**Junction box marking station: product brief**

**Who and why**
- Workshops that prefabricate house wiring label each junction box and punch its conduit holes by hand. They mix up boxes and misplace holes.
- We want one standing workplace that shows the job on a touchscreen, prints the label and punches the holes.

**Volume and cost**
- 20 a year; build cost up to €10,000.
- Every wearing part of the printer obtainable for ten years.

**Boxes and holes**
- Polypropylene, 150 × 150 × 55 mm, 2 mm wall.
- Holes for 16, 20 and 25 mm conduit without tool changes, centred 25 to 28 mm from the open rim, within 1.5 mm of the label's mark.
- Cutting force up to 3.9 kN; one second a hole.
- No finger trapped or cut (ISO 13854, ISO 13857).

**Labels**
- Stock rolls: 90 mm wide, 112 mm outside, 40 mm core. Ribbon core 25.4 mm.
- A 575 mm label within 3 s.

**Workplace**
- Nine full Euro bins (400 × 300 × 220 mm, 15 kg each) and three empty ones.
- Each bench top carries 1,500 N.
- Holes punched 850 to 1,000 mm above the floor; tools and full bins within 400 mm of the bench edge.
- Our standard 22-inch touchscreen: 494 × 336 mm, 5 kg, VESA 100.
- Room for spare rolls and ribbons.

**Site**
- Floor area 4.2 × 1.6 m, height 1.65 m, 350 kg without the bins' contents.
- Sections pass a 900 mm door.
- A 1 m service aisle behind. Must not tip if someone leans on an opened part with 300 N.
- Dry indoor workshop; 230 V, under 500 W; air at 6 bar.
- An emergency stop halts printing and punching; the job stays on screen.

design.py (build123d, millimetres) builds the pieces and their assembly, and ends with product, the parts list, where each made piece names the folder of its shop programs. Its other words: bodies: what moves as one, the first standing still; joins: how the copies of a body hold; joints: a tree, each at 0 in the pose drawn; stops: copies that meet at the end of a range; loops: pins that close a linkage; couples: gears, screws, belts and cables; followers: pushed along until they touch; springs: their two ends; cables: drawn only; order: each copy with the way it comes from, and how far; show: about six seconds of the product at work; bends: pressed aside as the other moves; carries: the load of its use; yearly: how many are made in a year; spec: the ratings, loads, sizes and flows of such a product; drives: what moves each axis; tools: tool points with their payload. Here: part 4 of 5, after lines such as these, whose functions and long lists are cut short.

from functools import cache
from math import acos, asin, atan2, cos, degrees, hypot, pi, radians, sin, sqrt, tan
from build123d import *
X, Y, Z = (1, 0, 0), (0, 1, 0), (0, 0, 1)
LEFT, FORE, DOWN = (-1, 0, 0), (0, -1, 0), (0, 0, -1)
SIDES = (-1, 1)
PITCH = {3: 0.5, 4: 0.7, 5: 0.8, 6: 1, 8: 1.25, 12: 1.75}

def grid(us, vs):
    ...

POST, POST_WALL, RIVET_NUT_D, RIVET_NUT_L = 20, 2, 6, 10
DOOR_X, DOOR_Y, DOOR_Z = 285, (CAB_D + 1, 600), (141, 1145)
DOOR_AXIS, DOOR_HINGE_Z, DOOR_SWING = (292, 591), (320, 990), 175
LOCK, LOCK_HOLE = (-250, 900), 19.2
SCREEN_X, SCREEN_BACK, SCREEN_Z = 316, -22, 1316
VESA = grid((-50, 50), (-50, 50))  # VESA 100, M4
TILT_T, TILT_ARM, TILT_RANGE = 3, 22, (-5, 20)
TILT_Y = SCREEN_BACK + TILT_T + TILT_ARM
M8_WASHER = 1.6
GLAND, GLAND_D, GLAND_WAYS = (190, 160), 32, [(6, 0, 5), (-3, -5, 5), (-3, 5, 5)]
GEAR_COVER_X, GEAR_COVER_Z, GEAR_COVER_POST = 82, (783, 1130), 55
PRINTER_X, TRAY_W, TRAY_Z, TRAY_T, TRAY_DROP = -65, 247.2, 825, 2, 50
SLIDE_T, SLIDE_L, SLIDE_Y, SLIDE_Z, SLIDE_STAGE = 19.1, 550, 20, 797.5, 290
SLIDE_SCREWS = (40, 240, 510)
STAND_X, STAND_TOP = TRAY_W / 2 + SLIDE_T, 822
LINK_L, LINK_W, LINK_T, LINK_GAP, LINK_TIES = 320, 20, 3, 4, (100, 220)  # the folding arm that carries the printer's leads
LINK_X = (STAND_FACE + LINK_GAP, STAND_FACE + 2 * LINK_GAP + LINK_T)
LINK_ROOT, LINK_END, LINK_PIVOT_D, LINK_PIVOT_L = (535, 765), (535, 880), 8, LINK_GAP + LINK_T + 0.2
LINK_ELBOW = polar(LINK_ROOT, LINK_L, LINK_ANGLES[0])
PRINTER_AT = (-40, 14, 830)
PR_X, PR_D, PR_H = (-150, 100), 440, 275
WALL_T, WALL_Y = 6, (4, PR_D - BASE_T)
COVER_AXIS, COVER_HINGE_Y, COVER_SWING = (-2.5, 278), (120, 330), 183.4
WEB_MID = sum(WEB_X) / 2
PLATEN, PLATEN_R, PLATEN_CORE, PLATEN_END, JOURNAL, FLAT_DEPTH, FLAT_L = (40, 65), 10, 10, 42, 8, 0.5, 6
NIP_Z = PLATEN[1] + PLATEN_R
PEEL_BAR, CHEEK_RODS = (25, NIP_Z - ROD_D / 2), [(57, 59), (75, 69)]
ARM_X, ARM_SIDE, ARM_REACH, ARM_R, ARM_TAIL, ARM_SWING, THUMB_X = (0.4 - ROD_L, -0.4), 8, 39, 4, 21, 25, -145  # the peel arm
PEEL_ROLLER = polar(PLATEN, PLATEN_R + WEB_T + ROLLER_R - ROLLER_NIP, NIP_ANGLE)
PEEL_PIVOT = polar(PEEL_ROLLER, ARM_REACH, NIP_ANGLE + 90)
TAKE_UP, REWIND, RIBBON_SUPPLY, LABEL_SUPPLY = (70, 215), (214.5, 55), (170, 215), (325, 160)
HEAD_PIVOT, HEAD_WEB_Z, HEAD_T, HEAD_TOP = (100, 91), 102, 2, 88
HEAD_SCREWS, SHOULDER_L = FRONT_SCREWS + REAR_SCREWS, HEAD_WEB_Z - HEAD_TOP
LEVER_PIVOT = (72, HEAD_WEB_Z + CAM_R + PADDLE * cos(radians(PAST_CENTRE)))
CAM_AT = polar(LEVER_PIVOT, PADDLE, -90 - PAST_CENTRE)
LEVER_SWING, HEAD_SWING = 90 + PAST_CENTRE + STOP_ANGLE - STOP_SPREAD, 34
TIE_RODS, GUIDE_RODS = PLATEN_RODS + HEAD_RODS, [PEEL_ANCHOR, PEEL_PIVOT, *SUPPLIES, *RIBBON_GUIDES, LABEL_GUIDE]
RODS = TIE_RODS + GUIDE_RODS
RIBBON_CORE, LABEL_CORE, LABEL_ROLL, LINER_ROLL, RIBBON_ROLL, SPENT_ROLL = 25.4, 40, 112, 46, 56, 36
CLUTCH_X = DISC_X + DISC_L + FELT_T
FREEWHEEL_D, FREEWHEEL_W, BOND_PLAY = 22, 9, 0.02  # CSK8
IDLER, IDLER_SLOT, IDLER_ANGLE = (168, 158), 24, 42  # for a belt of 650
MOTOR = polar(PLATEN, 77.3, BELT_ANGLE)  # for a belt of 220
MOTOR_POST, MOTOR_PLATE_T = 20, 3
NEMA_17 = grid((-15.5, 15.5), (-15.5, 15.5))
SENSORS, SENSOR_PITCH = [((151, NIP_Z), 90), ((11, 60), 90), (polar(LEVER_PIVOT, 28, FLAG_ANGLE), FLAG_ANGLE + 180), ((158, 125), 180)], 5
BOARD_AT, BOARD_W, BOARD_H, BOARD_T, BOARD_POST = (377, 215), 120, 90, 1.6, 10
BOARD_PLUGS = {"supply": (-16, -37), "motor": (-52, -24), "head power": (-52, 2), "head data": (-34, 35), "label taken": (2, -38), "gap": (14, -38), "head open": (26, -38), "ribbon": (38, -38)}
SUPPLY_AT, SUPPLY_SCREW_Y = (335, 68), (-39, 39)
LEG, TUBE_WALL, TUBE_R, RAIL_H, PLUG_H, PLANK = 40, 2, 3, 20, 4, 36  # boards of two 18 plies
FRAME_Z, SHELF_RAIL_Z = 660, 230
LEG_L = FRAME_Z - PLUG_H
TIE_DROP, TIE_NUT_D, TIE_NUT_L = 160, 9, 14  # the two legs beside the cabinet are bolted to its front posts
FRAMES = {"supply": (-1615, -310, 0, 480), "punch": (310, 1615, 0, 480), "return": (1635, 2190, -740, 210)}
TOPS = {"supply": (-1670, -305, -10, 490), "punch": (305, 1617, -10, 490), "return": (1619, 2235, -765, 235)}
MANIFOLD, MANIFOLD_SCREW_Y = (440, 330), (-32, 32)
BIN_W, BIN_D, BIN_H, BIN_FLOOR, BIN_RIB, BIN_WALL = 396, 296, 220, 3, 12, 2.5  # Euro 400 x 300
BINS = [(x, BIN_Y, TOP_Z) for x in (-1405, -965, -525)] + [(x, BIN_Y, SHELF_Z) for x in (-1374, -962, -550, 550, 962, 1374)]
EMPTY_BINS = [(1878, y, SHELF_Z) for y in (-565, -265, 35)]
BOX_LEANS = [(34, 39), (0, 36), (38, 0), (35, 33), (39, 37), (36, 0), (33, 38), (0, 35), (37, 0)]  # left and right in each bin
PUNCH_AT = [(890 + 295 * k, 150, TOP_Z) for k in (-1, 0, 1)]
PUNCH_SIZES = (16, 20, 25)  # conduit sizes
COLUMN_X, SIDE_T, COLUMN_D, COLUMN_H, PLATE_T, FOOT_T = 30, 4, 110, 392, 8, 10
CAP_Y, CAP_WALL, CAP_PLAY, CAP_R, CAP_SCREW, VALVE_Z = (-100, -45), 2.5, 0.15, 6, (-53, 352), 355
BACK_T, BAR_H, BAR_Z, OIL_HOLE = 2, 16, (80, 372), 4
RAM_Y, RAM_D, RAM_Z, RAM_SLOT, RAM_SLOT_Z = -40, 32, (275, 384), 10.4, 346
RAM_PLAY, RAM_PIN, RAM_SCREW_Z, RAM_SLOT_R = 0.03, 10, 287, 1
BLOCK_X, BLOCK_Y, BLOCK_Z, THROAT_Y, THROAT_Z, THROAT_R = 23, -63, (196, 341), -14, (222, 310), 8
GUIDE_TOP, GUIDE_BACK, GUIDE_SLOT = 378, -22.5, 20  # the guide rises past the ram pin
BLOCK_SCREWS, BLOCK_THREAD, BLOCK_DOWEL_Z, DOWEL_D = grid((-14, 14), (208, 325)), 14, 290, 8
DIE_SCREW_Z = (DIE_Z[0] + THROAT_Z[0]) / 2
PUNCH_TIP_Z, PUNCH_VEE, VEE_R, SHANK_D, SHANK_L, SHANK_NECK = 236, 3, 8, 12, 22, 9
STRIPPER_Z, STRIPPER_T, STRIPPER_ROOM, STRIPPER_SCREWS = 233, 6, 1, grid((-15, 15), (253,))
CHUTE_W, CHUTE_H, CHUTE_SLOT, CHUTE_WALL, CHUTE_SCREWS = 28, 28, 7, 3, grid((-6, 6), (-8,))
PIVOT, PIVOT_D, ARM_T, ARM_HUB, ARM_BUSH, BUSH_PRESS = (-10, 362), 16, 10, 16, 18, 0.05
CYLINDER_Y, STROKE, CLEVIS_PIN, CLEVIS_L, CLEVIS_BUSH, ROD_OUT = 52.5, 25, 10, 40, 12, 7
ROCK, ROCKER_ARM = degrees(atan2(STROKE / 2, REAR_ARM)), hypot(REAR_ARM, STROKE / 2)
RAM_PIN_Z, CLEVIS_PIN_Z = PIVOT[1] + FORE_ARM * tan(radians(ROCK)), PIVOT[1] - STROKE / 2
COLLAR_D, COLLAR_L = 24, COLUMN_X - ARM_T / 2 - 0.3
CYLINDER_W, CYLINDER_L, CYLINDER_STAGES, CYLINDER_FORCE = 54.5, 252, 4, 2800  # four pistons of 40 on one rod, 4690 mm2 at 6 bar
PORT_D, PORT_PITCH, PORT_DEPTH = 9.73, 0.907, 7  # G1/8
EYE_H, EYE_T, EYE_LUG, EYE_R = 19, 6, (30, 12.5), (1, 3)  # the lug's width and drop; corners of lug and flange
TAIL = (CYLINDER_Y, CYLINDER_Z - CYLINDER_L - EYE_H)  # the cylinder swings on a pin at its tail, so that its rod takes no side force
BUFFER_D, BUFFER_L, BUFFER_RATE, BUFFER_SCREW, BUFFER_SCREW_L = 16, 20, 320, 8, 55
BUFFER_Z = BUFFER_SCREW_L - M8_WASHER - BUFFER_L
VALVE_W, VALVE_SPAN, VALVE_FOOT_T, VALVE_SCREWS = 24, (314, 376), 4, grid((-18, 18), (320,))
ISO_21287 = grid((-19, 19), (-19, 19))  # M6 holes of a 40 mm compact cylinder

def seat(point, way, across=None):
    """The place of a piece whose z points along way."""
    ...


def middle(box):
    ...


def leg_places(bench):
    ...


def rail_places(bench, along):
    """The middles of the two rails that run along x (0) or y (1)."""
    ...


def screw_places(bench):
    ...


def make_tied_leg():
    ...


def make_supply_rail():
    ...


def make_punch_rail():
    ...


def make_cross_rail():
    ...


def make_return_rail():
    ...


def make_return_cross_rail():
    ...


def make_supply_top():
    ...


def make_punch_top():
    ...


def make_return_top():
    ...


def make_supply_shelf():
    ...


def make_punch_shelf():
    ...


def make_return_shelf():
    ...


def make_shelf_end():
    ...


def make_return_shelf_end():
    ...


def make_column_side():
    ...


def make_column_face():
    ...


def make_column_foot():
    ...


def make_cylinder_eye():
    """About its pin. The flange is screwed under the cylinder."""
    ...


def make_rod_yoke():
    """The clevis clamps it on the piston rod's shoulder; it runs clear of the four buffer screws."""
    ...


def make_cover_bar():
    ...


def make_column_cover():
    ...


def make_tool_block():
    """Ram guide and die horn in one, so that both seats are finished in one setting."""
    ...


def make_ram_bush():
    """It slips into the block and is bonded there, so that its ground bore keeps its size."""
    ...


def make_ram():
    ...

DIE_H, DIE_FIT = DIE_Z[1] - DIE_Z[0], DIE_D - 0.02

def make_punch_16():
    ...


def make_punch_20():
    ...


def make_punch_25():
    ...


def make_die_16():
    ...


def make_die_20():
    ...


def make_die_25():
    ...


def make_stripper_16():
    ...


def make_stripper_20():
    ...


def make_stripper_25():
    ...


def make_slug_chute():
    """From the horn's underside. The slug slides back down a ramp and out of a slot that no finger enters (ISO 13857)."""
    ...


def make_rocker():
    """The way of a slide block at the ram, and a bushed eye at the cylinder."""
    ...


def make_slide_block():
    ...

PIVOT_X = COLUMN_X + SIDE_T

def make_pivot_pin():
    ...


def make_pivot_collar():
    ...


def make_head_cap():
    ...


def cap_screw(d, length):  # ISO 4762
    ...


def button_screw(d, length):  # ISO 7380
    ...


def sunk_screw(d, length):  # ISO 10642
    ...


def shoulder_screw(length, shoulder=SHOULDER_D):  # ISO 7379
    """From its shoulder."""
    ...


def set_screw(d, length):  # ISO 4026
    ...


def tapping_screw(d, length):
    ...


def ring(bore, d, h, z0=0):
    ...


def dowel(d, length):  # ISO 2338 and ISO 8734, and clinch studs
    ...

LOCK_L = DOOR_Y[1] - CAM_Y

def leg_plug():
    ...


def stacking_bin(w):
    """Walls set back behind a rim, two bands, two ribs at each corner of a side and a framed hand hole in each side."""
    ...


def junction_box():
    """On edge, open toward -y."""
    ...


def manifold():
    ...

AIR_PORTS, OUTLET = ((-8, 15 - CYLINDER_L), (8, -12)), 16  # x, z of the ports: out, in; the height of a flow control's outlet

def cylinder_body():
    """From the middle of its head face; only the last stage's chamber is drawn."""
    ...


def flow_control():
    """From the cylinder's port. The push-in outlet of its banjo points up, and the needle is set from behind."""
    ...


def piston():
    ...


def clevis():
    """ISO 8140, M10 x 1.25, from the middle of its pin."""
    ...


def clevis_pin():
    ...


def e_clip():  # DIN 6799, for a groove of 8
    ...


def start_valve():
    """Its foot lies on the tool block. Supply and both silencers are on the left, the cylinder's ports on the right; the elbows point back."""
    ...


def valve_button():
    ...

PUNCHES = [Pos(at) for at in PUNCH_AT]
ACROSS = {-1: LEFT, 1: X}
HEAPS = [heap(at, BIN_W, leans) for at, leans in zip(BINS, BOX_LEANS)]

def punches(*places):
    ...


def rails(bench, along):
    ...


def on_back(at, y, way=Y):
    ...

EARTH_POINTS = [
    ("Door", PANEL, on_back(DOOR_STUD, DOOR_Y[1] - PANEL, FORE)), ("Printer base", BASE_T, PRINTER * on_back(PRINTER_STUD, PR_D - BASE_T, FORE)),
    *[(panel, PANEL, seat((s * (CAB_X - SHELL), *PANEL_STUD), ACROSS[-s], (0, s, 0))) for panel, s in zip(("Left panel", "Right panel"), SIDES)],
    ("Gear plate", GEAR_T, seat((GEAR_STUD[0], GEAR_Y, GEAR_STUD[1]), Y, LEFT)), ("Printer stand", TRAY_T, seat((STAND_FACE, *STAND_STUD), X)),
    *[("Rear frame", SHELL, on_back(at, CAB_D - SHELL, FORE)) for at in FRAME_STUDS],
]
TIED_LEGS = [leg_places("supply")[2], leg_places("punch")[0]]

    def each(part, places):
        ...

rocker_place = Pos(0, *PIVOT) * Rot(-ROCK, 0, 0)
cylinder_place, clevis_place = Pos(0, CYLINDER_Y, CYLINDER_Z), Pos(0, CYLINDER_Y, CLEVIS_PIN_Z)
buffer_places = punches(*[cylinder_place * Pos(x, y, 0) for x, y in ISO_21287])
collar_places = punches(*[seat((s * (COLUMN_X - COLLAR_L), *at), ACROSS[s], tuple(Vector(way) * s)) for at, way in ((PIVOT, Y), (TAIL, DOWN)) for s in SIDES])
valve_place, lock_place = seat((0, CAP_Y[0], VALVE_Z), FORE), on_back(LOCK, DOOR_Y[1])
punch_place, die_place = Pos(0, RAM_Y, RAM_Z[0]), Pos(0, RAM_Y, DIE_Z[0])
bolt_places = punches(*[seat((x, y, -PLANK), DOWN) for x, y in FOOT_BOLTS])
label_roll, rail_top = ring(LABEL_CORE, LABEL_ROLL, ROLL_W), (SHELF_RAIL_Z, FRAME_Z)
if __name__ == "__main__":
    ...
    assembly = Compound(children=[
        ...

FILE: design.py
        *each(make_tied_leg(), [Pos(*at, PLUG_H + LEG_L / 2) * Rot(0, 90 - 90 * s, 0) for at, s in zip(TIED_LEGS, SIDES)]),  # Tied leg
        *each(leg_plug(), [Pos(x, y, 0) for b in FRAMES for x, y in leg_places(b)]),  # Tube plug
        *each(make_supply_rail(), rails("supply", 0)),  # Supply bench rail
        *each(make_punch_rail(), rails("punch", 0)),  # Punch bench rail
        *each(make_cross_rail(), rails("supply", 1) + rails("punch", 1)),  # Cross rail
        *each(make_return_cross_rail(), rails("return", 0)),  # Return cross rail
        *each(make_return_rail(), rails("return", 1)),  # Return rail
        Pos(*middle(TOPS["supply"]), FRAME_Z) * make_supply_top(),  # Supply bench top-1
        Pos(*middle(TOPS["punch"]), FRAME_Z) * make_punch_top(),  # Punch bench top-1
        Pos(*middle(TOPS["return"]), FRAME_Z) * Rot(0, 0, 90) * make_return_top(),  # Return top-1
        Pos(*middle(FRAMES["supply"]), SHELF_RAIL_Z) * make_supply_shelf(),  # Supply bench shelf-1
        Pos(*middle(FRAMES["punch"]), SHELF_RAIL_Z) * make_punch_shelf(),  # Punch bench shelf-1
        Pos(*middle(FRAMES["return"]), SHELF_RAIL_Z) * Rot(0, 0, 90) * make_return_shelf(),  # Return shelf-1
        *each(make_shelf_end(), [Pos(x, y, SHELF_RAIL_Z) * Rot(0, 0, 90) for b in ("supply", "punch") for x, y in rail_places(b, 1)]),  # Shelf end
        *each(make_return_shelf_end(), [Pos(x, y, SHELF_RAIL_Z) for x, y in rail_places("return", 0)]),  # Return shelf end
        *each(tapping_screw(4.8, 25), [seat((x, y, z - TUBE_WALL), DOWN) for b in FRAMES for z in rail_top for x, y in screw_places(b)]),  # Bench screw
        Pos(*MANIFOLD, FRAME_Z) * manifold(),  # Air manifold-1
        *each(tapping_screw(4.8, 45), [seat((MANIFOLD[0], MANIFOLD[1] + y, FRAME_Z - RAIL_H), DOWN) for y in MANIFOLD_SCREW_Y]),  # Manifold screw
        *each(stacking_bin(BIN_W), [Pos(at) for at in BINS + EMPTY_BINS]),  # Bin
        *each(junction_box(), sum(HEAPS[:6], [])),  # White junction box
        *each(junction_box(), sum(HEAPS[6:], [])),  # Grey junction box
        *each(make_column_side(), punches(Pos(-PIVOT_X, 0, 0), Pos(COLUMN_X, 0, 0))),  # Column side
        *each(make_column_face(), PUNCHES),  # Column face
        *each(make_column_foot(), PUNCHES),  # Column foot
        *each(make_cover_bar(), punches(*[Pos(0, COLUMN_D - BACK_T, z) for z in BAR_Z])),  # Cover bar
        *each(make_column_cover(), PUNCHES),  # Column cover
        *each(button_screw(4, 6), punches(*[on_back((0, z), COLUMN_D) for z in BAR_Z])),  # Column cover screw
        *each(ring(8.4, 24, 2), bolt_places),  # Column washer
        *each(ring(8.4, 18, 2), [p * Pos(0, 0, 2) for p in bolt_places]),  # Column spring washer
        *each(cap_screw(8, 50), [p * Pos(0, 0, 4) for p in bolt_places]),  # Column bolt
        *each(make_tool_block(), PUNCHES),  # Tool block
        *each(cap_screw(6, 20), punches(*[on_back(at, PLATE_T) for at in BLOCK_SCREWS])),  # Block screw
        *each(dowel(DOWEL_D, 20), punches(on_back((0, BLOCK_DOWEL_Z), PLATE_T, FORE))),  # Block dowel
        *each(make_ram_bush(), punches(Pos(0, RAM_Y, GUIDE_TOP))),  # Ram bush
        PUNCHES[0] * die_place * make_die_16(),  # Die 16 mm-1
        PUNCHES[1] * die_place * make_die_20(),  # Die 20 mm-1
        PUNCHES[2] * die_place * make_die_25(),  # Die 25 mm-1
        *each(set_screw(4, 5), punches(on_back((0, DIE_SCREW_Z), RAM_Y - DIE_FIT / 2 - 5, FORE))),  # Die set screw
        PUNCHES[0] * make_stripper_16(),  # Stripper 16 mm-1
        PUNCHES[1] * make_stripper_20(),  # Stripper 20 mm-1
        PUNCHES[2] * make_stripper_25(),  # Stripper 25 mm-1
        *each(sunk_screw(4, 12), punches(*[on_back(at, THROAT_Y - STRIPPER_T, FORE) for at in STRIPPER_SCREWS])),  # Stripper screw
        *each(make_slug_chute(), punches(Pos(0, 0, BLOCK_Z[0]))),  # Slug chute
        *each(button_screw(4, 8), punches(*[seat((x, y, BLOCK_Z[0] - CHUTE_WALL), DOWN) for x, y in CHUTE_SCREWS])),  # Chute screw
        *each(make_ram(), punches(punch_place)),  # Ram
        PUNCHES[0] * punch_place * make_punch_16(),  # Punch 16 mm-1
        PUNCHES[1] * punch_place * make_punch_20(),  # Punch 20 mm-1
        PUNCHES[2] * punch_place * make_punch_25(),  # Punch 25 mm-1
        *each(set_screw(6, 8), punches(on_back((0, RAM_SCREW_Z), RAM_Y - SHANK_NECK / 2 - 8, FORE))),  # Punch set screw
        *each(dowel(RAM_PIN, 30), punches(seat((-15, RAM_Y, RAM_PIN_Z), X))),  # Ram pin
        *each(make_rocker(), punches(rocker_place)),  # Rocker
        *each(ring(PIVOT_D + 0.03, ARM_BUSH + BUSH_PRESS, ARM_T), punches(seat((-ARM_T / 2, *PIVOT), X))),  # Rocker bush
        *each(ring(CLEVIS_PIN + 0.03, CLEVIS_BUSH + BUSH_PRESS, ARM_T), punches(clevis_place * seat((-ARM_T / 2, 0, 0), X))),  # Clevis bush
        *each(make_slide_block(), punches(Pos(0, RAM_Y, RAM_PIN_Z) * Rot(-ROCK, 0, 0))),  # Slide block
        *each(make_pivot_pin(), punches(seat((0, *PIVOT), X), seat((0, *TAIL), X))),  # Pivot pin
        *each(make_pivot_collar(), collar_places),  # Pivot collar
        *each(set_screw(4, 4), [p * seat((0, COLLAR_D / 2 - 0.015, COLLAR_L / 4), Y) for p in collar_places]),  # Collar set screw
        *each(cylinder_body(), punches(cylinder_place)),  # Air cylinder
        *each(piston(), punches(cylinder_place)),  # Piston rod
        *each(flow_control(), punches(*[cylinder_place * Pos(x, CYLINDER_W / 2, z) for x, z in AIR_PORTS])),  # Flow control
        *each(make_cylinder_eye(), punches(Pos(0, *TAIL))),  # Cylinder eye
        *each(ring(PIVOT_D + 0.03, ARM_BUSH + BUSH_PRESS, ARM_T), punches(seat((-ARM_T / 2, *TAIL), X))),  # Eye bush
        *each(sunk_screw(6, 20), [p * seat((0, 0, -CYLINDER_L - EYE_T), DOWN) for p in buffer_places]),  # Cylinder screw
        *each(make_rod_yoke(), punches(cylinder_place * Pos(0, 0, ROD_OUT))),  # Rod yoke
        *each(shoulder_screw(BUFFER_SCREW_L, BUFFER_SCREW), buffer_places),  # Buffer screw
        *each(ring(8.4, 16, M8_WASHER), [p * Pos(0, 0, BUFFER_Z + BUFFER_L) for p in buffer_places]),  # Buffer washer
        *each(ring(BUFFER_SCREW - 0.2, BUFFER_D, BUFFER_L), [p * Pos(0, 0, BUFFER_Z) for p in buffer_places]),  # Buffer
        *each(clevis(), punches(clevis_place)),  # Clevis
        *each(clevis_pin(), punches(clevis_place * seat((0, 0, 0), X))),  # Clevis pin
        *each(e_clip(), punches(clevis_place * seat((10.1, 0, 0), X, DOWN))),  # Clevis clip
        *each(make_head_cap(), PUNCHES),  # Head cap
        *each(button_screw(4, 8), punches(*[seat((s * (PIVOT_X + CAP_PLAY + CAP_WALL), *CAP_SCREW), ACROSS[s]) for s in SIDES])),  # Head cap screw
        *each(start_valve(), PUNCHES),  # Start valve
        *each(cap_screw(4, 10), punches(*[on_back(at, BLOCK_Y - VALVE_FOOT_T, FORE) for at in VALVE_SCREWS])),  # Valve screw
        *each(ring(30, 44, 7), punches(valve_place)),  # Valve bezel
        *each(valve_button(), punches(valve_place)),  # Valve button
    ])


# ================================================================ product
def n(piece, *numbers):
    """Names of copies: n("Pin", 4) is the first four, n("Pin", 3, 6) the third to the sixth."""
    first, last = (1, *numbers)[-2:]
    return [f"{piece}-{k}" for k in range(first, last + 1)]


def nth(piece, k, count=1):
    """The k-th set (from 0) of count copies."""
    return n(piece, k * count + 1, (k + 1) * count)


def one(*pieces, k=0):
    return [f"{piece}-{k + 1}" for piece in pieces]


def put(copies, way=None, travel=30, **more):
    return {"put": copies, **({"from": way, "travel": travel} if way else {}), **more}


def built(name, steps, way=Z, travel=30, **more):
    """A group that is built aside, and the step that puts it in."""
    return [{"group": name, "steps": steps}, put(["@" + name], way, travel, **more)]


def pairs(how, firsts, seconds):
    return [[a, b, how] for a, b in zip(firsts, seconds)]


def joined(how, host, copies):
    return [[copy, host, how] for copy in copies]


def made(material, finish, *names):
    return {name: {"folder": name.lower().replace(" ", "_"), "material": material, "finish": finish} for name in names}


def standard(code, *names, **more):
    return {name: {"bought": code, **more} for name in names}


def unit(name, what, finish, material, grams, threads=(), **more):
    return {name: {"bought": what, "finish": finish, "material": material, "grams": grams, **({"threads": threads} if threads else {}), **more}}


def thread(d, start, end, male=False, pitch=None):
    return {"male": male, "d": d, "pitch": pitch or PITCH[d], "from": start, "to": end}


def axial(d, z0, z1, male=False, pitch=None):
    return [thread(d, (0, 0, z0), (0, 0, z1), male, pitch)]


def in_printer(x, y, z):
    return tuple(a + b for a, b in zip(PRINTER_AT, (x, y, z)))


def in_punch(k, x, y, z):
    return tuple(a + b for a, b in zip(PUNCH_AT[k], (x, y, z)))


def lead(d, finish, *way):
    """A cable through corners, each rounded to 3.3 diameters; a name among them is the body that carries the next ones, and a "free" one finds its own way."""
    stations, body = [], "frame"
    for item in way:
        if isinstance(item, str):
            body = item
        else:
            stations.append((body, Vector(item)))
    runs = [(b - a).normalized() for (_, a), (_, b) in zip(stations, stations[1:])]
    through = [(*stations[0], runs[0])]
    for (body, corner), u, v in zip(stations[1:], runs, runs[1:]):
        back = 3.3 * d * tan(acos(u.dot(v)) / 2)
        through += [(body, corner - u * back, u), (body, corner + v * back, v)][: 1 + (back > 0)]
    through.append((*stations[-1], runs[-1]))
    return {"d": d, "finish": finish, "through": [[body, tuple(at), tuple(run)] for body, at, run in through if body != "free"]}


def printer_lead(d, finish, *way):
    return lead(d, finish, "printer", *[item if isinstance(item, str) else in_printer(*item) for item in way])


RED, BLACK, GREY = "#d8222a paint", "#1b1c1c paint", "#303332 paint"
DC01, S235, STAINLESS, ALLOY = "steel DC01", "mild steel S235", "stainless steel 303", "aluminium 6061-T6"


def to_board(plug, x=31):
    y, z = BOARD_AT[0] + BOARD_PLUGS[plug][0], BOARD_AT[1] + BOARD_PLUGS[plug][1]
    return (x, y, z), (WALL_T + BOARD_POST + BOARD_T, y, z)


pieces = {
    **made(DC01, RED, "Front", "Rear frame", "Roof", "Floor"),
    **made(S235, RED, "Roof doubler", "Post", "Side rail", "Foot boss"),
    **made(DC01, BLACK, "Left panel", "Right panel", "Store wall", "Store back", "Store shelf", "Deck", "Door", "Printer stand", "Printer tray"),
    **made("alloy steel 42CrMo4", "blackened steel", *[f"Stripper {d} mm" for d in PUNCH_SIZES]),
    **made(S235, BLACK, "Screen bracket", "Tilt fork", "VESA plate", "Door lug", "Arm bracket", "Bench leg", "Tied leg", "Supply bench rail", "Punch bench rail", "Cross rail", "Return rail", "Return cross rail"),
    **made("galvanised steel DX51D", "zinc steel", "Gear plate", "Switchgear cover", "Inlet box", "Arm link"),
    **made(DC01, GREY, "Printer base", "Electronics cover", "Media cover", "Column cover"),
    **made(DC01, "zinc steel", "Head bracket"),
    **made(ALLOY, "aluminium", "Centre wall", "Platen cheek", "Head cheek", "Motor plate", "Bearing housing", "Idler spacer", "Cylinder eye"),
    **made(STAINLESS, "stainless steel", "Tie rod", "Guide rod", "Peel edge", "Peel axle", "Platen shaft", "Winder shaft", "Clutch disc", "Pivot collar"),
    **made("stainless steel 304", "stainless steel", "Tear bar"),
    **made("acetal (POM)", "white plastic", "Peel roller"),
    **made("PA12", "#282c2a plastic", "Printer fascia", "Ribbon spindle", "Unwind spindle", "Brake sleeve", "Label spindle"),
    **made("PA12", "#1f4f9a plastic", "Head lever", "Peel arm"),
    **made("PA12", RED, "Head cap"),
    **made("PA12", "black plastic", "Slug chute"),
    **made("FR4", "green", "Controller board"),
    **made("spring steel", "steel", "Head spring", "Clutch spring", "Lift spring", "Peel spring"),
    **made("plywood", "mahogany", "Supply bench top", "Punch bench top", "Return top", "Supply bench shelf", "Punch bench shelf", "Return shelf", "Shelf end", "Return shelf end"),
    **made(S235, GREY, "Column face", "Column foot", "Cover bar"),
    **made(S235, "#565a56 paint", "Column side"),
    **made("structural steel S355", "blackened steel", "Rod yoke"),
    **made("steel C45", "blackened steel", "Tool block"),
    **made("steel C45", "steel", "Ram"),
    **made("alloy steel 42CrMo4", "blackened steel", "Rocker", "Pivot pin"),
    **made("phosphor bronze", "bronze", "Ram bush", "Slide block", "Arm pivot"),
    **made("tool steel O1", "blackened steel", *[f"Punch {d} mm" for d in PUNCH_SIZES]),
    **made("tool steel O1", "steel", *[f"Die {d} mm" for d in PUNCH_SIZES]),
    # Set screws, and the screws of print engine and punches, go in with medium thread locker.
    **standard("ISO7380 M3x6", "Motor screw", "Inlet screw", "Lip screw"),
    **standard("ISO7380 M3x8", "Wall screw", "Printer cover screw", "Motor plate screw", "Housing screw", "Board screw"),
    **standard("ISO7380 M4x6", "Stand screw", "Tray screw", "DIN rail screw"),
    **standard("ISO7380 M4x6", "Column cover screw", finish="blackened steel"),
    **standard("ISO7380 M4x8", "Switchgear cover screw", "Inlet box screw", "Spindle screw", "Chute screw", "Head cap screw", finish="blackened steel"),
    **standard("ISO7380 M4x12", "Panel screw", finish="blackened steel"),
    **standard("ISO7380 M5x10", "Store back screw", "Deck screw", finish="blackened steel"),
    **standard("ISO7380 M5x12", "Store screw", finish="blackened steel"),
    **standard("ISO7380 M5x20", "Arm screw"),
    **standard("ISO7380 M6x12", "Bracket screw", finish="blackened steel"),
    **standard("ISO4762 M3x10", "Sensor screw", "Power supply screw"),
    **standard("ISO4762 M4x8", "Cam screw"),
    **standard("ISO4762 M4x10", "VESA screw", "Valve screw"),
    **standard("ISO4762 M4x12", "Printer foot screw", "Rod screw", "Platen screw"),
    **standard("ISO4762 M4x45", "Air unit screw"),
    **standard("ISO4762 M6x20", "Block screw"),
    **standard("ISO4762 M6x25", "Bench bolt", finish="blackened steel"),
    **standard("ISO4762 M8x20", "Tilt bolt"),
    **standard("ISO4762 M8x50", "Column bolt"),
    **standard("ISO4762 M8x55", "Idler bolt"),
    **standard("ISO10642 M4x12", "Stripper screw", finish="blackened steel"),
    **standard("ISO10642 M6x20", "Cylinder screw"),
    **standard("ISO4026 M3x4", "Pulley set screw"),
    **standard("ISO4026 M4x4", "Collar set screw"),
    **standard("ISO4026 M4x5", "Die set screw", finish="blackened steel"),
    **standard("ISO4026 M4x8", "Clutch set screw"),
    **standard("ISO4026 M6x8", "Punch set screw"),
    **standard("TAPPING 2.9x9.5", "Tear bar screw"),
    **standard("TAPPING 2.9x13", "Fascia screw"),
    **standard("TAPPING 4.8x25", "Bench screw"),
    **standard("TAPPING 4.8x45", "Manifold screw"),
    **standard("ISO4032 M5", "Earth nut", "Computer nut"),
    **standard("ISO4032 M8", "Idler nut"),
    **standard("ISO4032 M12", "Foot lock nut"),
    **standard("ISO7040 M5", "Arm nut"),
    **standard("ISO7040 M6", "Clutch nut"),
    **standard("ISO7040 M8", "Tilt nut"),
    **standard("ISO7089 M4", "Rod washer"),
    **standard("ISO7089 M5", "Arm washer"),
    **standard("ISO7089 M6", "Clutch washer"),
    **standard("ISO7089 M8", "Thrust washer", "Idler washer", "Buffer washer"),
    **standard("NYLON M8", "Friction washer"),
    **standard("CLINCH M3", "Inlet nut", "Lip nut"),
    **standard("CLINCH M4", "Printer foot nut", "Gear plate nut", "Air unit nut", "Inlet box nut"),
    **standard("CLINCH M5", "Store nut", "Deck nut"),
    **standard("STUD M5x12", "Earth stud", "Computer stud"),
    **standard("ISO2338 5x24", "Lever pin"),
    **standard("ISO2338 8x20", "Block dowel"),
    **standard("DIN6799 8", "Clevis clip"),
    **standard("GLAND M16", "Inlet gland"),
    **unit("Levelling foot", "levelling foot 46, M12 x 110", "zinc steel", "steel", 150, axial(12, 20, 130, True)),
    **unit("Foot pad", "levelling foot 46, M12 x 110", "black rubber", "rubber", 6),
    **unit("Door hinge pin", "weld-on hinge 80, pin half", BLACK, S235, 45),
    **unit("Door hinge socket", "weld-on hinge 80, socket half", BLACK, S235, 30),
    **unit("Lock housing", "quarter-turn cam lock 19 with detent", "chrome", "zinc", 40, axial(19, -20, 0, True, 1)),
    **unit("Lock barrel", "quarter-turn cam lock 19 with detent", "chrome", "zinc", 35, axial(4, -LOCK_L - 2.8, 8 - LOCK_L)),
    **unit("Lock cam", "lock cam 43, square 8", "zinc steel", "steel", 18),
    **unit("Cam washer", "wide washer ISO 7093 M4", "zinc steel", "steel", 1),
    **unit("Lock nut", "thin nut M19 x 1", "zinc steel", "steel", 5, axial(19, 0, 4, pitch=1)),
    **unit("Button bezel", "flush push button 22, 24 V", "chrome", "zinc", 45, axial(22, -15, 0, True, 1)),
    **unit("Start button", "flush push button 22, 24 V", "#8ff0b0 plastic", "PC", 4),
    **unit("Stop button", "flush push button 22, 24 V", "#c81e28 plastic", "PC", 4),
    **unit("Emergency stop disc", "emergency stop legend disc 85", "#f2c21a plastic", "ABS", 11),
    **unit("Emergency stop button", "latching emergency stop button 22", "#a8141c plastic", "PA6", 50, axial(22, -15, 0, True, 1)),
    **unit("Contact block", "clip-on contact block, two poles, 24 V 6 A", "black plastic", "PA6", 30),
    **unit("Panel nut", "thin nut M22 x 1", "zinc steel", "steel", 7, axial(22, 0, 4, pitch=1)),
    **unit("Network socket", "RJ45 panel coupler 22", "black plastic", "PA6", 15, axial(22, -15, 0, True, 1)),
    **unit("Mains inlet", "IEC C14 inlet 250 V 10 A with two-pole switch and fuse", "black plastic", "PA6 V0", 35),
    **unit("Rivet nut", "blind rivet nut M4, thin head", "zinc steel", "steel", 1.2, axial(4, 4, RIVET_NUT_L)),
    **unit("Bench rivet nut", "blind rivet nut M6, thin head", "zinc steel", "steel", 3, axial(6, 5, TIE_NUT_L)),
    **unit("Bench spacer", "spacer 6.6 x 14 x 10.5", "blackened steel", "steel", 10),
    **unit("Store shim", "slotted shims for M5, leaves of 0.5 and 1, stacked to fill the gap", "stainless steel", "stainless steel 304", 6),
    **unit("Cable gland", "split cable gland M32 x 1.5 for three cables of 5", "black plastic", "PA6", 28, axial(GLAND_D, -11, 0, True, 1.5)),
    **unit("Control gland", "split cable gland M32 x 1.5 for three cables of 5 and one of 4", "black plastic", "PA6", 28, axial(GLAND_D, -11, 0, True, 1.5)),
    **unit("Supply gland", "split cable gland M32 x 1.5 for cables of 7 and 3", "black plastic", "PA6", 28, axial(GLAND_D, -11, 0, True, 1.5)),
    **unit("Gland nut", "lock nut M32 x 1.5", "black plastic", "PA6", 5, axial(GLAND_D, 0, 7, pitch=1.5)),
    **unit("Inlet gland nut", "lock nut M16 x 1.5", "black plastic", "PA6", 1.5, axial(16, 0, 5, pitch=1.5)),
    **unit("Inlet box washer", "toothed washer DIN 6798 M4", "zinc steel", "spring steel", 0.15),
    **unit("Riser tie", "push-mount cable tie for a 5 hole", "black plastic", "PA6", 0.5),
    **unit("Loop tie", "push-mount cable tie for a 5 hole, round two cables", "black plastic", "PA6", 0.5),
    **unit("Stand-off tie", "push-mount cable tie for a 5 hole with a stand-off of 14, round two cables", "black plastic", "PA6", 1.6),
    **unit("Arm tie", "push-mount cable tie for a 5 hole in 3 mm, round two cables", "black plastic", "PA6", 0.5),
    **unit("Panel grommet", "grommet 25 for 1.5 mm sheet", "black rubber", "rubber", 2),
    **unit("Earth lug", "ring terminal M5", "tin", "copper", 1),
    **unit("Earth toothed washer", "toothed washer DIN 6798 M5", "zinc steel", "spring steel", 0.25),
    **unit("DIN rail", "DIN rail 35 x 7.5, 160 long", "zinc steel", "steel", 55),
    **unit("Breaker", "clip-on residual-current circuit breaker, two poles, 230 V C6, 30 mA", "light grey plastic", "PA6 V0", 130),
    **unit("Control supply", "clip-on power supply 230 V to 24 V 15 W", "light grey plastic", "PA6 V0", 80),
    **unit("Contactor", "clip-on contactor, four poles, 230 V 20 A, coil 24 V 3 W", "light grey plastic", "PA6 V0", 230),
    **unit("Mains terminals", "clip-on terminals 2.5 mm2, 230 V, eight ways of four clamps, two of them earth, with bridges", "grey plastic", "PA6 V0", 105),
    **unit("Control terminals", "clip-on terminals 1.5 mm2, 24 V, eight ways of four clamps", "#2f5fb0 plastic", "PA6 V0", 60),
    **unit("Mains socket", "clip-on socket 230 V 16 A with angled plug", "light grey plastic", "PA6 V0", 130),
    **unit("Cover standoff", "hexagon standoff M4 x 55, male and female", "zinc steel", "steel", 18, axial(4, -6, 0, True) + axial(4, GEAR_COVER_POST - 9, GEAR_COVER_POST)),
    **unit("Air service unit", "filter-regulator with 8 mm elbows, 6 bar, and solenoid dump valve 24 V 5 W", "aluminium", "aluminium", 420),
    **unit("Computer", "fanless box computer 230 V 40 W, 16 GB, 128 GB", "dark grey paint", "aluminium", 1400),
    **unit("Slide outer member", "telescopic slide 550, section 19 x 53, with hold-in detent, 100 kg a pair", "zinc steel", "steel", 510, [thread(4, (0, y, 0), (2, y, 0)) for y in SLIDE_SCREWS]),
    **unit("Slide middle member", "telescopic slide 550, section 19 x 53, with hold-in detent, 100 kg a pair", "zinc steel", "steel", 500),
    **unit("Slide inner member", "telescopic slide 550, section 19 x 53, with hold-in detent, 100 kg a pair", "zinc steel", "steel", 340, [thread(4, (SLIDE_T, y, 0), (17.1, y, 0)) for y in SLIDE_SCREWS]),
    **unit("Touchscreen", "22 inch touchscreen 230 V 25 W", "#101012 plastic", "ABS", 3800, [thread(4, (x, 0, z), (x, -9, z)) for x, z in VESA]),
    **unit("Touchscreen glass", "22 inch touchscreen 230 V 25 W", "#fbfbff plastic", "glass", 900),
    **unit("Printer foot", "screw-on foot 20 x 5", "black plastic", "PA6", 2),
    **unit("Fixed hinge leaf", "steel butt hinge 50 x 36", GREY, DC01, 9),
    **unit("Moving hinge leaf", "steel butt hinge 50 x 36", GREY, DC01, 8),
    **unit("Bearing outer ring", "flanged ball bearing F688ZZ", "steel", "bearing steel 100Cr6", 3),
    **unit("Bearing inner ring", "flanged ball bearing F688ZZ", "steel", "bearing steel 100Cr6", 1.5),
    **unit("Platen sleeve", "ground roller sleeve 10 x 20 x 112, 60 Shore A", "black rubber", "rubber EPDM", 32),
    **unit("Platen pulley", "GT2 pulley, 48 teeth, bore 8", "aluminium", "aluminium", 20, [thread(3, (4, 0, 3.5), (8, 0, 3.5))]),
    **unit("Freewheel pulley", "GT2 pulley, 48 teeth, bore 22", "aluminium", "aluminium", 9),
    **unit("Freewheel outer ring", "one-way ball bearing CSK8, 8 x 22 x 9", "steel", "bearing steel 100Cr6", 10),
    **unit("Freewheel inner ring", "one-way ball bearing CSK8, 8 x 22 x 9", "steel", "bearing steel 100Cr6", 5),
    **unit("Freewheel spacer", "spacer 8.2 x 12 x 10", "aluminium", "aluminium", 1.6),
    **unit("Platen spacer", "spacer 8.1 x 10.5 x 3.5", "steel", "steel", 1),
    **unit("Platen washer", "wide washer ISO 7093 M4", "zinc steel", "steel", 1),
    **unit("Motor pulley", "GT2 pulley, 16 teeth, bore 5", "aluminium", "aluminium", 4, [thread(3, (2.5, 0, 3.5), (6.5, 0, 3.5))]),
    **unit("Clutch pulley", "GT2 pulley, 48 teeth, bore 10", "aluminium", "aluminium", 16),
    **unit("Clutch bush", "flanged polymer plain bush 8 x 10 x 10", "dark grey plastic", "PA6", 0.6),
    **unit("Wind-back spring", "torsion spring 0.9 x 18, 6 turns, axial legs, 20 N mm a radian", "steel", "spring steel", 1.7),
    **unit("Web guide", "shaft collar DIN 705 8 x 16 x 8", "stainless steel", "stainless steel 303", 9, [thread(4, (0, 4, 0), (0, 8, 0))]),
    **unit("Guide thumb screw", "knurled thumb screw DIN 653 M4 x 8", "stainless steel", "stainless steel 303", 6, axial(4, -8, 0, True)),
    **unit("Lever roller", "oiled sintered bush 5 x 9 x 12", "bronze", "bronze", 3.5),
    **unit("Printer toothed washer", "toothed washer DIN 6798 M3", "zinc steel", "spring steel", 0.06),
    **unit("Foot toothed washer", "toothed washer DIN 6798 M4", "zinc steel", "spring steel", 0.15),
    **unit("Motor belt", "toothed belt GT2 220 x 6", "black rubber", "rubber", 2),
    **unit("Winder belt", "toothed belt GT2 650 x 6", "black rubber", "rubber", 5),
    **unit("Stepper motor", "stepper motor NEMA 17 x 48, 24 V 1.5 A, 0.45 N m", "dark grey paint", "steel", 270, [thread(3, (*at, 0), (*at, -4.5)) for at in NEMA_17]),
    **unit("Stepper rotor", "stepper motor NEMA 17 x 48, 24 V 1.5 A, 0.45 N m", "steel", "steel", 90),
    **unit("Long standoff", "hexagon standoff M3 x 20, male and female", "zinc steel", "steel", 4, axial(3, -5, 0, True) + axial(3, MOTOR_POST - 8, MOTOR_POST)),
    **unit("Board standoff", "hexagon standoff M3 x 10, male and female", "zinc steel", "steel", 2, axial(3, -5, 0, True) + axial(3, BOARD_POST - 8, BOARD_POST)),
    **unit("Ribbon grip ring", "O-ring 18 x 4, 50 Shore A", "black rubber", "rubber NBR", 1),
    **unit("Label grip ring", "O-ring 32 x 4, 50 Shore A", "black rubber", "rubber NBR", 1.7),
    # the pin's slit is left out
    **unit("Spindle pin", "spring pin ISO 8752 3 x 14", "steel", "spring steel", 0.5),
    **unit("Front head screw", "shoulder screw 4 x 16, M3", "stainless steel", "stainless steel 303", 2.7, axial(3, -7, 0, True)),
    **unit("Rear head screw", "shoulder screw 4 x 14, M3", "stainless steel", "stainless steel 303", 2.5, axial(3, -7, 0, True)),
    **unit("Wall grommet", "grommet 25 for a 6 mm wall", "black rubber", "rubber", 3),
    **unit("Spindle shim", "shim ring 8 x 10.5 x 1", "steel", "steel", 0.3),
    **unit("Felt disc", "felt washer 8 x 22 x 2", "light grey felt", "felt", 0.3),
    **unit("Spindle washer", "wide washer ISO 7093 M4", "zinc steel", "steel", 1),
    **unit("Column washer", "wide washer ISO 7093 M8", "zinc steel", "steel", 6),
    # drawn as tightened, flat
    **unit("Column spring washer", "conical spring washer DIN 6796 M8", "zinc steel", "spring steel", 3),
    **unit("Print head", "thermal print head 108 mm, 8 dots a mm, 24 V, with thermistor", "aluminium", "aluminium", 110, [thread(3, (*at, HEAD_TOP), (*at, HEAD_TOP - 7.5)) for at in HEAD_SCREWS]),
    **unit("Gap sensor", "fork light barrier 5 V, analogue, with a lead of its own for the emitter", "black plastic", "PC", 7, [thread(3, (0, 0, SENSOR_PITCH), (-6, 0, SENSOR_PITCH))]),
    **unit("Reflex sensor", "reflex light sensor 5 V", "black plastic", "PC", 6, [thread(3, (0, 0, SENSOR_PITCH), (-6, 0, SENSOR_PITCH))]),

    **unit("Power supply", "enclosed power supply 230 V to 24 V 100 W", "aluminium", "aluminium", 340, [thread(3, (0, y, 0), (5, y, 0)) for y in SUPPLY_SCREW_Y]),
    **unit("Label roll", "label roll 90 wide, core 40", "white paper", "card", 700),
    **unit("Spare label roll", "label roll 90 wide, core 40", "white paper", "card", 700, prop=True),
    **unit("Liner roll", "empty core 40 for spent liner", "#e8d9a0 paper", "card", 26),
    **unit("Ribbon roll", "transfer ribbon 90 wide, core 25.4", "black plastic", "PET", 210),
    **unit("Spent ribbon roll", "spent ribbon on a 25.4 core", "black plastic", "PET", 50),
    **unit("Label web", "label stock on its liner", "white paper", "card", 8, flexible=True),
    **unit("Ribbon", "transfer ribbon film", "black plastic", "PET", 1, flexible=True),
    **unit("Label", "printed label 86 wide, on its liner", "white paper", "card", 3, flexible=True),
    **unit("Harness label pack", "pack of harness labels", "white paper", "card", 25, prop=True),
    **unit("Ribbon carton", "carton of transfer ribbon", "#f0e4e4 paper", "card", 240, prop=True),
    **unit("Cleaner pack", "twin pack of head cleaner", "#f4eeee paper", "card", 450, prop=True),
    **unit("Tube plug", "ribbed plug for tube 40 x 40 x 2", "black plastic", "HDPE", 10),
    **unit("Air manifold", "push-in manifold, 8 mm to three 6 mm", "black plastic", "PBT", 45),
    **unit("Bin", "Euro container 400 x 300 x 220", "#8e8f8b plastic", "PP", 1300),
    **unit("White junction box", "junction box 150 x 150 x 55", "#f4f4f0 plastic", "PP", 110, prop=True),
    **unit("Grey junction box", "junction box 150 x 150 x 55", "#b2b2aa plastic", "PP", 110, prop=True),
    **unit("Ram pin", "hardened dowel pin ISO 8734 10 x 30", "steel", "bearing steel 100Cr6", 18),
    **unit("Rocker bush", "wrapped plain bush 16 x 18 x 10, PTFE-lined", "bronze", "bronze", 4),
    **unit("Eye bush", "wrapped plain bush 16 x 18 x 10, PTFE-lined", "bronze", "bronze", 4),
    **unit("Clevis bush", "wrapped plain bush 10 x 12 x 10, PTFE-lined", "bronze", "bronze", 3),
    **unit("Air cylinder", "four-stage tandem air cylinder ISO 21287, bore 40, stroke 25, 2800 N at 6 bar", "aluminium", "aluminium", 1460,
           [thread(6, (*at, z), (*at, z + depth)) for at in ISO_21287 for z, depth in ((0, -16), (-CYLINDER_L, 16))]
           + [thread(PORT_D, (x, CYLINDER_W / 2, z), (x, CYLINDER_W / 2 - PORT_DEPTH, z), pitch=PORT_PITCH) for x, z in AIR_PORTS]),
    **unit("Piston rod", "four-stage tandem air cylinder ISO 21287, bore 40, stroke 25, 2800 N at 6 bar", "steel", "steel", 180, axial(10, ROD_OUT, ROD_OUT + 22, True, 1.25)),
    # all four stages push and only one returns, so the rod side must exhaust freely: the air is throttled on its way in
    **unit("Flow control", "meter-in banjo flow control G1/8 for 6 mm tube", "nickel", "brass", 22, [thread(PORT_D, (0, 0, 0), (0, -5, 0), True, PORT_PITCH)]),
    **unit("Buffer screw", "shoulder screw ISO 7379 8 x 55, M6", "blackened steel", "steel", 29, axial(6, -11, 0, True)),
    **unit("Buffer", f"polyurethane buffer 16 x 8 x 20, 95 Shore A, {BUFFER_RATE} N a mm", "#d9a520 rubber", "rubber", 3.7),
    **unit("Clevis", "rod clevis ISO 8140 M10 x 1.25", "zinc steel", "steel", 80, axial(10, -CLEVIS_L, -20, pitch=1.25)),
    **unit("Clevis pin", "headed clevis pin 10 x 23 with groove", "steel", "steel", 15),
    **unit("Start valve", "5/2 push-button air valve 30 with 6 mm elbows, spring return", "black plastic", "aluminium", 150, [thread(30, (0, CAP_Y[0] + CAP_WALL, VALVE_Z), (0, CAP_Y[0] - 6, VALVE_Z), True, 1.5)]),
    **unit("Valve button", "5/2 push-button air valve 30 with 6 mm elbows, spring return", "stainless steel", "stainless steel 304", 15),
    **unit("Valve bezel", "front ring M30 x 1.5", "black plastic", "PA6", 6, axial(30, 0, 7, pitch=1.5)),
}
PIECE_OF_BIN = n("Bin", 9)
BOXES = [nth("White junction box", k, 4) for k in range(6)] + [nth("Grey junction box", k, 4) for k in range(3)]
BENCH_RAILS = [(n("Supply bench rail", 4), n("Cross rail", 4)), (n("Punch bench rail", 4), n("Cross rail", 5, 8)), (n("Return cross rail", 4), n("Return rail", 4))]
BENCH_LEGS = [n("Bench leg", 2) + ["Tied leg-1", "Bench leg-3"], ["Tied leg-2"] + n("Bench leg", 4, 6), n("Bench leg", 7, 10)]
EARTH_SET, PIVOT_SET = ("Earth stud", "Earth lug", "Earth toothed washer", "Earth nut"), ("Arm pivot", "Arm screw", "Arm washer", "Arm nut")
BENCH_BOARDS = [one("Supply bench shelf", "Supply bench top"), one("Punch bench shelf", "Punch bench top"), one("Return shelf", "Return top")]
PUNCH_OF, DIE_OF = [f"Punch {d} mm-1" for d in PUNCH_SIZES], [f"Die {d} mm-1" for d in PUNCH_SIZES]
SPINDLES = one("Ribbon spindle", "Label spindle", "Unwind spindle") + ["Label spindle-2"]
GRIPS = one("Ribbon grip ring", "Label grip ring") + one("Ribbon grip ring", "Label grip ring", k=1)
ROLLS = one("Spent ribbon roll", "Liner roll", "Ribbon roll", "Label roll")
ROD_ENDS = len(RODS) + len(TIE_RODS)


def winder(k):
    return [SPINDLES[k], GRIPS[k], ROLLS[k], *n("Bearing inner ring", 3 + 2 * k, 4 + 2 * k)] + one("Winder shaft", "Spindle pin", "Spindle shim", "Clutch disc", "Clutch set screw", "Felt disc", "Clutch pulley", "Clutch bush", "Thrust washer", "Clutch spring", "Clutch washer", "Clutch nut", k=k)


bodies = {
    "frame": [],
    "door": one("Door", "Door lug", "Lock housing", "Lock nut", *EARTH_SET) + n("Door hinge socket", 2),
    "lock": one("Lock barrel", "Lock cam", "Cam washer", "Cam screw"),
    "screen": one("VESA plate", "Touchscreen", "Touchscreen glass") + n("VESA screw", 4),
    "slide middle": ["Slide middle member-2"],
    "left slide middle": ["Slide middle member-1"],
    "label": one("Label"),
    "printer": one("Printer tray", "Arm bracket", "Printer base", "Centre wall", "Printer fascia", "Electronics cover", "Platen cheek", "Head cheek", "Motor belt", "Winder belt", "Stepper motor", "Motor plate", "Lift spring", "Gap sensor", "Controller board", "Power supply", "Label web", "Ribbon")
    + n("Tear bar screw", 2) + one("Tear bar", "Peel edge", "Peel spring", "Wall grommet", "Idler spacer", "Idler bolt", "Idler washer", "Idler nut") + ["Freewheel inner ring-2"] + n("Web guide", 2) + n("Guide thumb screw", 2)
    + n("Printer toothed washer", 10) + n("Foot toothed washer", 4) + n("Tie rod", len(TIE_RODS))
    + n("Slide inner member", 2) + n("Tray screw", 6) + n("Printer foot", 4) + n("Printer foot nut", 4) + n("Printer foot screw", 4) + n("Wall screw", 5) + n("Fascia screw", 3) + n("Printer cover screw", 3) + n("Lip nut", 2) + n("Lip screw", 2)
    + n("Fixed hinge leaf", 2) + n("Guide rod", len(GUIDE_RODS)) + n("Rod washer", ROD_ENDS) + n("Rod screw", ROD_ENDS) + n("Bearing outer ring", 6) + n("Motor screw", 4) + n("Long standoff", 4) + n("Motor plate screw", 3)
    + n("Bearing housing", 2) + n("Housing screw", 6) + n("Felt disc", 3, 4) + n("Thrust washer", 3, 4) + n("Clutch spring", 3, 4) + n("Spindle washer", 3) + n("Spindle screw", 3) + n("Reflex sensor", 3)
    + n("Sensor screw", 4) + n("Board standoff", 4) + n("Board screw", 4) + n("Power supply screw", 2) + ["Mains inlet-2", "Loop tie-1"] + n("Inlet nut", 3, 4) + n("Inlet screw", 3, 4) + one(*EARTH_SET, k=1),
    "lower link": one("Arm link") + n("Arm tie", 2) + one(*PIVOT_SET, k=1),
    "upper link": ["Arm link-2"] + n("Arm tie", 3, 4) + one(*PIVOT_SET, k=2),
    "media cover": one("Media cover") + n("Moving hinge leaf", 2),
    "platen": one("Platen shaft", "Platen sleeve", "Platen spacer", "Platen washer", "Platen screw", "Platen pulley", "Pulley set screw", "Freewheel spacer", "Freewheel inner ring", "Freewheel outer ring", "Freewheel pulley") + n("Bearing inner ring", 2),
    "idler": one("Freewheel outer ring", "Freewheel pulley", k=1),
    "rotor": one("Stepper rotor", "Motor pulley") + ["Pulley set screw-2"],
    "peel arm": one("Peel arm", "Peel axle"),
    "peel roller": one("Peel roller"),
    "ribbon take-up": winder(0),
    "liner rewind": winder(1),
    "ribbon supply": [SPINDLES[2], GRIPS[2], ROLLS[2]] + one("Brake sleeve", "Wind-back spring"),
    "label supply": [SPINDLES[3], GRIPS[3], ROLLS[3]],
    "head": one("Head bracket", "Print head") + n("Head spring", 4) + n("Front head screw", 2) + n("Rear head screw", 2),
    "head lever": one("Head lever", "Lever pin"),
    "lever roller": one("Lever roller"),
}


def printer_hinge(name, at, body=None, at_x=WEB_MID, **more):
    return {"name": name, "type": "hinge", "on": "printer", "moves": body or name, "at": in_printer(at_x, *at), "axis": X, **more}


FEED, NEXT_FEED = 15, 150


def fed(length):
    return {joint: degrees(2 * length / d) for joint, d in (("platen", 2 * PLATEN_R), ("label supply", LABEL_ROLL), ("ribbon supply", RIBBON_ROLL))}


OPEN_DOOR = {"door lock": 90, "door": 110}
DRAWN_OUT = {**OPEN_DOOR, "printer tray": SLIDE_STAGE, "left slide": SLIDE_STAGE, "slide": SLIDE_STAGE}
joints = [
    {"name": "screen tilt", "type": "hinge", "on": "frame", "moves": "screen", "at": (SCREEN_X, TILT_Y, SCREEN_Z), "axis": LEFT, "range": TILT_RANGE, "holds_by": ["Friction washer-1", "VESA plate-1"]},
    {"name": "door", "type": "hinge", "on": "frame", "moves": "door", "at": (*DOOR_AXIS, DOOR_HINGE_Z[0]), "axis": DOWN, "range": (0, DOOR_SWING), "after": {"door lock": 90}, "lifts_off": True},
    {"name": "door lock", "type": "hinge", "on": "door", "moves": "lock", "at": (LOCK[0], DOOR_Y[1], LOCK[1]), "axis": Y, "range": (0, 90), "holds_by": ["Lock housing-1", "Lock barrel-1"]},
    {"name": "slide", "type": "slide", "on": "frame", "moves": "slide middle", "at": (PRINTER_X, SLIDE_Y, SLIDE_Z), "axis": Y, "range": (0, SLIDE_STAGE), "after": {**OPEN_DOOR, "printer tray": 0}},
    {"name": "printer tray", "type": "slide", "on": "slide middle", "moves": "printer", "at": (PRINTER_X, SLIDE_Y, SLIDE_Z), "axis": Y, "range": (0, SLIDE_STAGE), "after": {**OPEN_DOOR, "slide": 0}},
    {"name": "left slide", "type": "slide", "on": "frame", "moves": "left slide middle", "at": (PRINTER_X - STAND_X, SLIDE_Y, SLIDE_Z), "axis": Y, "range": (0, SLIDE_STAGE), "after": {**OPEN_DOOR, "printer tray": SLIDE_STAGE, "slide": 0}},
    {"name": "lower link", "type": "hinge", "on": "frame", "moves": "lower link", "at": (LINK_X[0] + LINK_T / 2, *LINK_ROOT), "axis": X},
    {"name": "upper link", "type": "hinge", "on": "lower link", "moves": "upper link", "at": (LINK_X[1] + LINK_T / 2, *LINK_ELBOW), "axis": X},
    {"name": "label", "type": "slide", "on": "frame", "moves": "label", "at": in_printer(WEB_MID, PEEL_BAR[0], NIP_Z), "axis": FORE, "range": (0, FEED), "loose": True},
    {"name": "media cover", "type": "hinge", "on": "printer", "moves": "media cover", "at": in_printer(COVER_AXIS[0], PR_D / 2, COVER_AXIS[1]), "axis": Y, "range": (0, COVER_SWING), "after": DRAWN_OUT, "holds_by": "hand"},
    printer_hinge("platen", PLATEN),
    printer_hinge("rotor", MOTOR),
    printer_hinge("peel arm", PEEL_PIVOT, range=(0, ARM_SWING)),
    printer_hinge("peel roller", PEEL_ROLLER, on="peel arm"),
    printer_hinge("idler", IDLER, at_x=CLUTCH_X + FREEWHEEL_W / 2),
    printer_hinge("ribbon take-up", TAKE_UP),
    printer_hinge("liner rewind", REWIND),
    printer_hinge("ribbon supply", RIBBON_SUPPLY, holds_by=["Felt disc-3", "Brake sleeve-1"]),
    printer_hinge("label supply", LABEL_SUPPLY, holds_by=["Felt disc-4", SPINDLES[3]]),
    printer_hinge("head lever", LEVER_PIVOT, range=(0, LEVER_SWING), holds_by=["Lever roller-1", "Head bracket-1"]),
    printer_hinge("lever roller", CAM_AT, on="head lever"),
    printer_hinge("head lift", HEAD_PIVOT, "head", axis=LEFT, range=(-0.7, HEAD_SWING + 0.5)),
]
joins = [
    # MIG stitches round the shell, dressed before coating
    *[[a, b, "weld"] for a in one("Front", "Rear frame") for b in one("Roof", "Floor")],
    *joined("weld", "Front-1", n("Post", 2)), *joined("weld", "Rear frame-1", n("Post", 3, 4) + n("Door hinge pin", 2)),
    *[[f"Side rail-{rail}", f"Post-{post}", "weld"] for rail, post in grid((1, 2), (1, 3)) + grid((3, 4), (2, 4))],
    *joined("weld", "Floor-1", n("Foot boss", 4)), ["Roof doubler-1", "Roof-1", "weld"], ["Tilt fork-1", "Screen bracket-1", "weld"],
    *joined("weld", "Door-1", n("Door hinge socket", 2) + one("Door lug")), ["Arm bracket-1", "Printer tray-1", "weld"],
    # spot welds
    *joined("weld", "Electronics cover-1", n("Fixed hinge leaf", 2)), *joined("weld", "Media cover-1", n("Moving hinge leaf", 2)),
    # clinch nuts and studs
    *[[copy, tray, "press"] for k, tray in enumerate(n("Store shelf", 2) + one("Deck")) for level in (k, k + 3, k + 6) for copy in nth("Store nut", level, 2)],
    *joined("press", "Printer stand-1", n("Deck nut", 4) + n("Computer stud", 4)), *joined("press", "Gear plate-1", n("Deck nut", 5, 8)),
    *joined("press", "Printer base-1", n("Printer foot nut", 4)), *pairs("press", n("Earth stud", len(EARTH_POINTS)), one(*[sheet for sheet, _, _ in EARTH_POINTS])),
    *joined("press", "Rear frame-1", n("Inlet nut", 2)), *joined("press", "Printer base-1", n("Inlet nut", 3, 4) + n("Lip nut", 2)), *joined("press", "Gear plate-1", n("Gear plate nut", 8)), *joined("press", "Right panel-1", n("Air unit nut", 2)),
    *joined("press", "Inlet box-1", n("Inlet box nut", 2)),
    # a rivet nut is drawn without the bulge that setting gives it
    *[join for k, post in enumerate((1, 3, 2, 4)) for join in joined("crimp", f"Post-{post}", nth("Rivet nut", k, 3))],
    *pairs("crimp", n("Bench rivet nut", 4), ["Post-1"] * 2 + ["Post-2"] * 2), *pairs("snap", n("Arm tie", 4), ["Arm link-1"] * 2 + ["Arm link-2"] * 2),
    *pairs("snap", one("Wall grommet", "Panel grommet") + n("Riser tie", 2) + one("Stand-off tie", "Loop tie"), one("Centre wall", "Right panel", "Store back", "Store back", "Printer stand", "Printer tray")),
    *pairs("clamp", n("Contact block", 3), n("Button bezel", 2) + one("Emergency stop button")),
    *joined("clamp", "DIN rail-1", one("Breaker", "Contactor", "Control supply", "Control terminals", "Mains terminals")), *joined("clamp", "DIN rail-2", n("Mains socket", 3)),
    # retaining compound in the bearing seats
    *pairs("glue", n("Bearing outer ring", 6), one("Centre wall", "Platen cheek") + ["Bearing housing-1"] * 2 + ["Bearing housing-2"] * 2),
    *pairs("glue", n("Freewheel outer ring", 2), n("Freewheel pulley", 2)), ["Lever pin-1", "Head lever-1", "glue"],
    *pairs("press", n("Clutch bush", 2), n("Clutch pulley", 2)),
    # the sleeve is bonded; the rolls are pushed over stretched rubber rings
    ["Platen sleeve-1", "Platen shaft-1", "glue"], *pairs("press", n("Spindle pin", 2), n("Winder shaft", 2)), *pairs("press", ROLLS, GRIPS), *pairs("press", GRIPS, SPINDLES),
    *pairs("press", n("Tube plug", 12), sum(BENCH_LEGS, [])),
    *pairs("rests", n("Bin", 12), [board for board in one("Supply bench top", "Supply bench shelf", "Punch bench shelf", "Return shelf") for _ in range(3)]),
    *joined("rests", "Store shelf-1", n("Spare label roll", 2) + n("Harness label pack", 2)), *joined("rests", "Store shelf-2", n("Ribbon carton", 3) + one("Cleaner pack")),
    ["Spare label roll-3", "Spare label roll-1", "rests"], ["Spare label roll-3", "Spare label roll-2", "rests"],
]
for holder, boxes, leans in zip(PIECE_OF_BIN, BOXES, BOX_LEANS):
    joins += joined("rests", holder, boxes[:2] + [box for box, lean in zip(boxes[2:], leans) if lean]) + pairs("rests", boxes[2:], boxes[:2])
for k, (along_x, along_y) in enumerate(BENCH_RAILS):  # MIG fillets, in a jig
    legs = BENCH_LEGS[k]
    for i in range(4):
        joins += joined("weld", along_x[i], legs[i % 2::2]) + joined("weld", along_y[i], legs[2 * (i % 2):][:2])

loops, drives, bumps, punch_steps = [{"between": ["upper link", "printer"], "at": (LINK_X[0] + LINK_T / 2, *LINK_END), "axis": X}], [], [], []
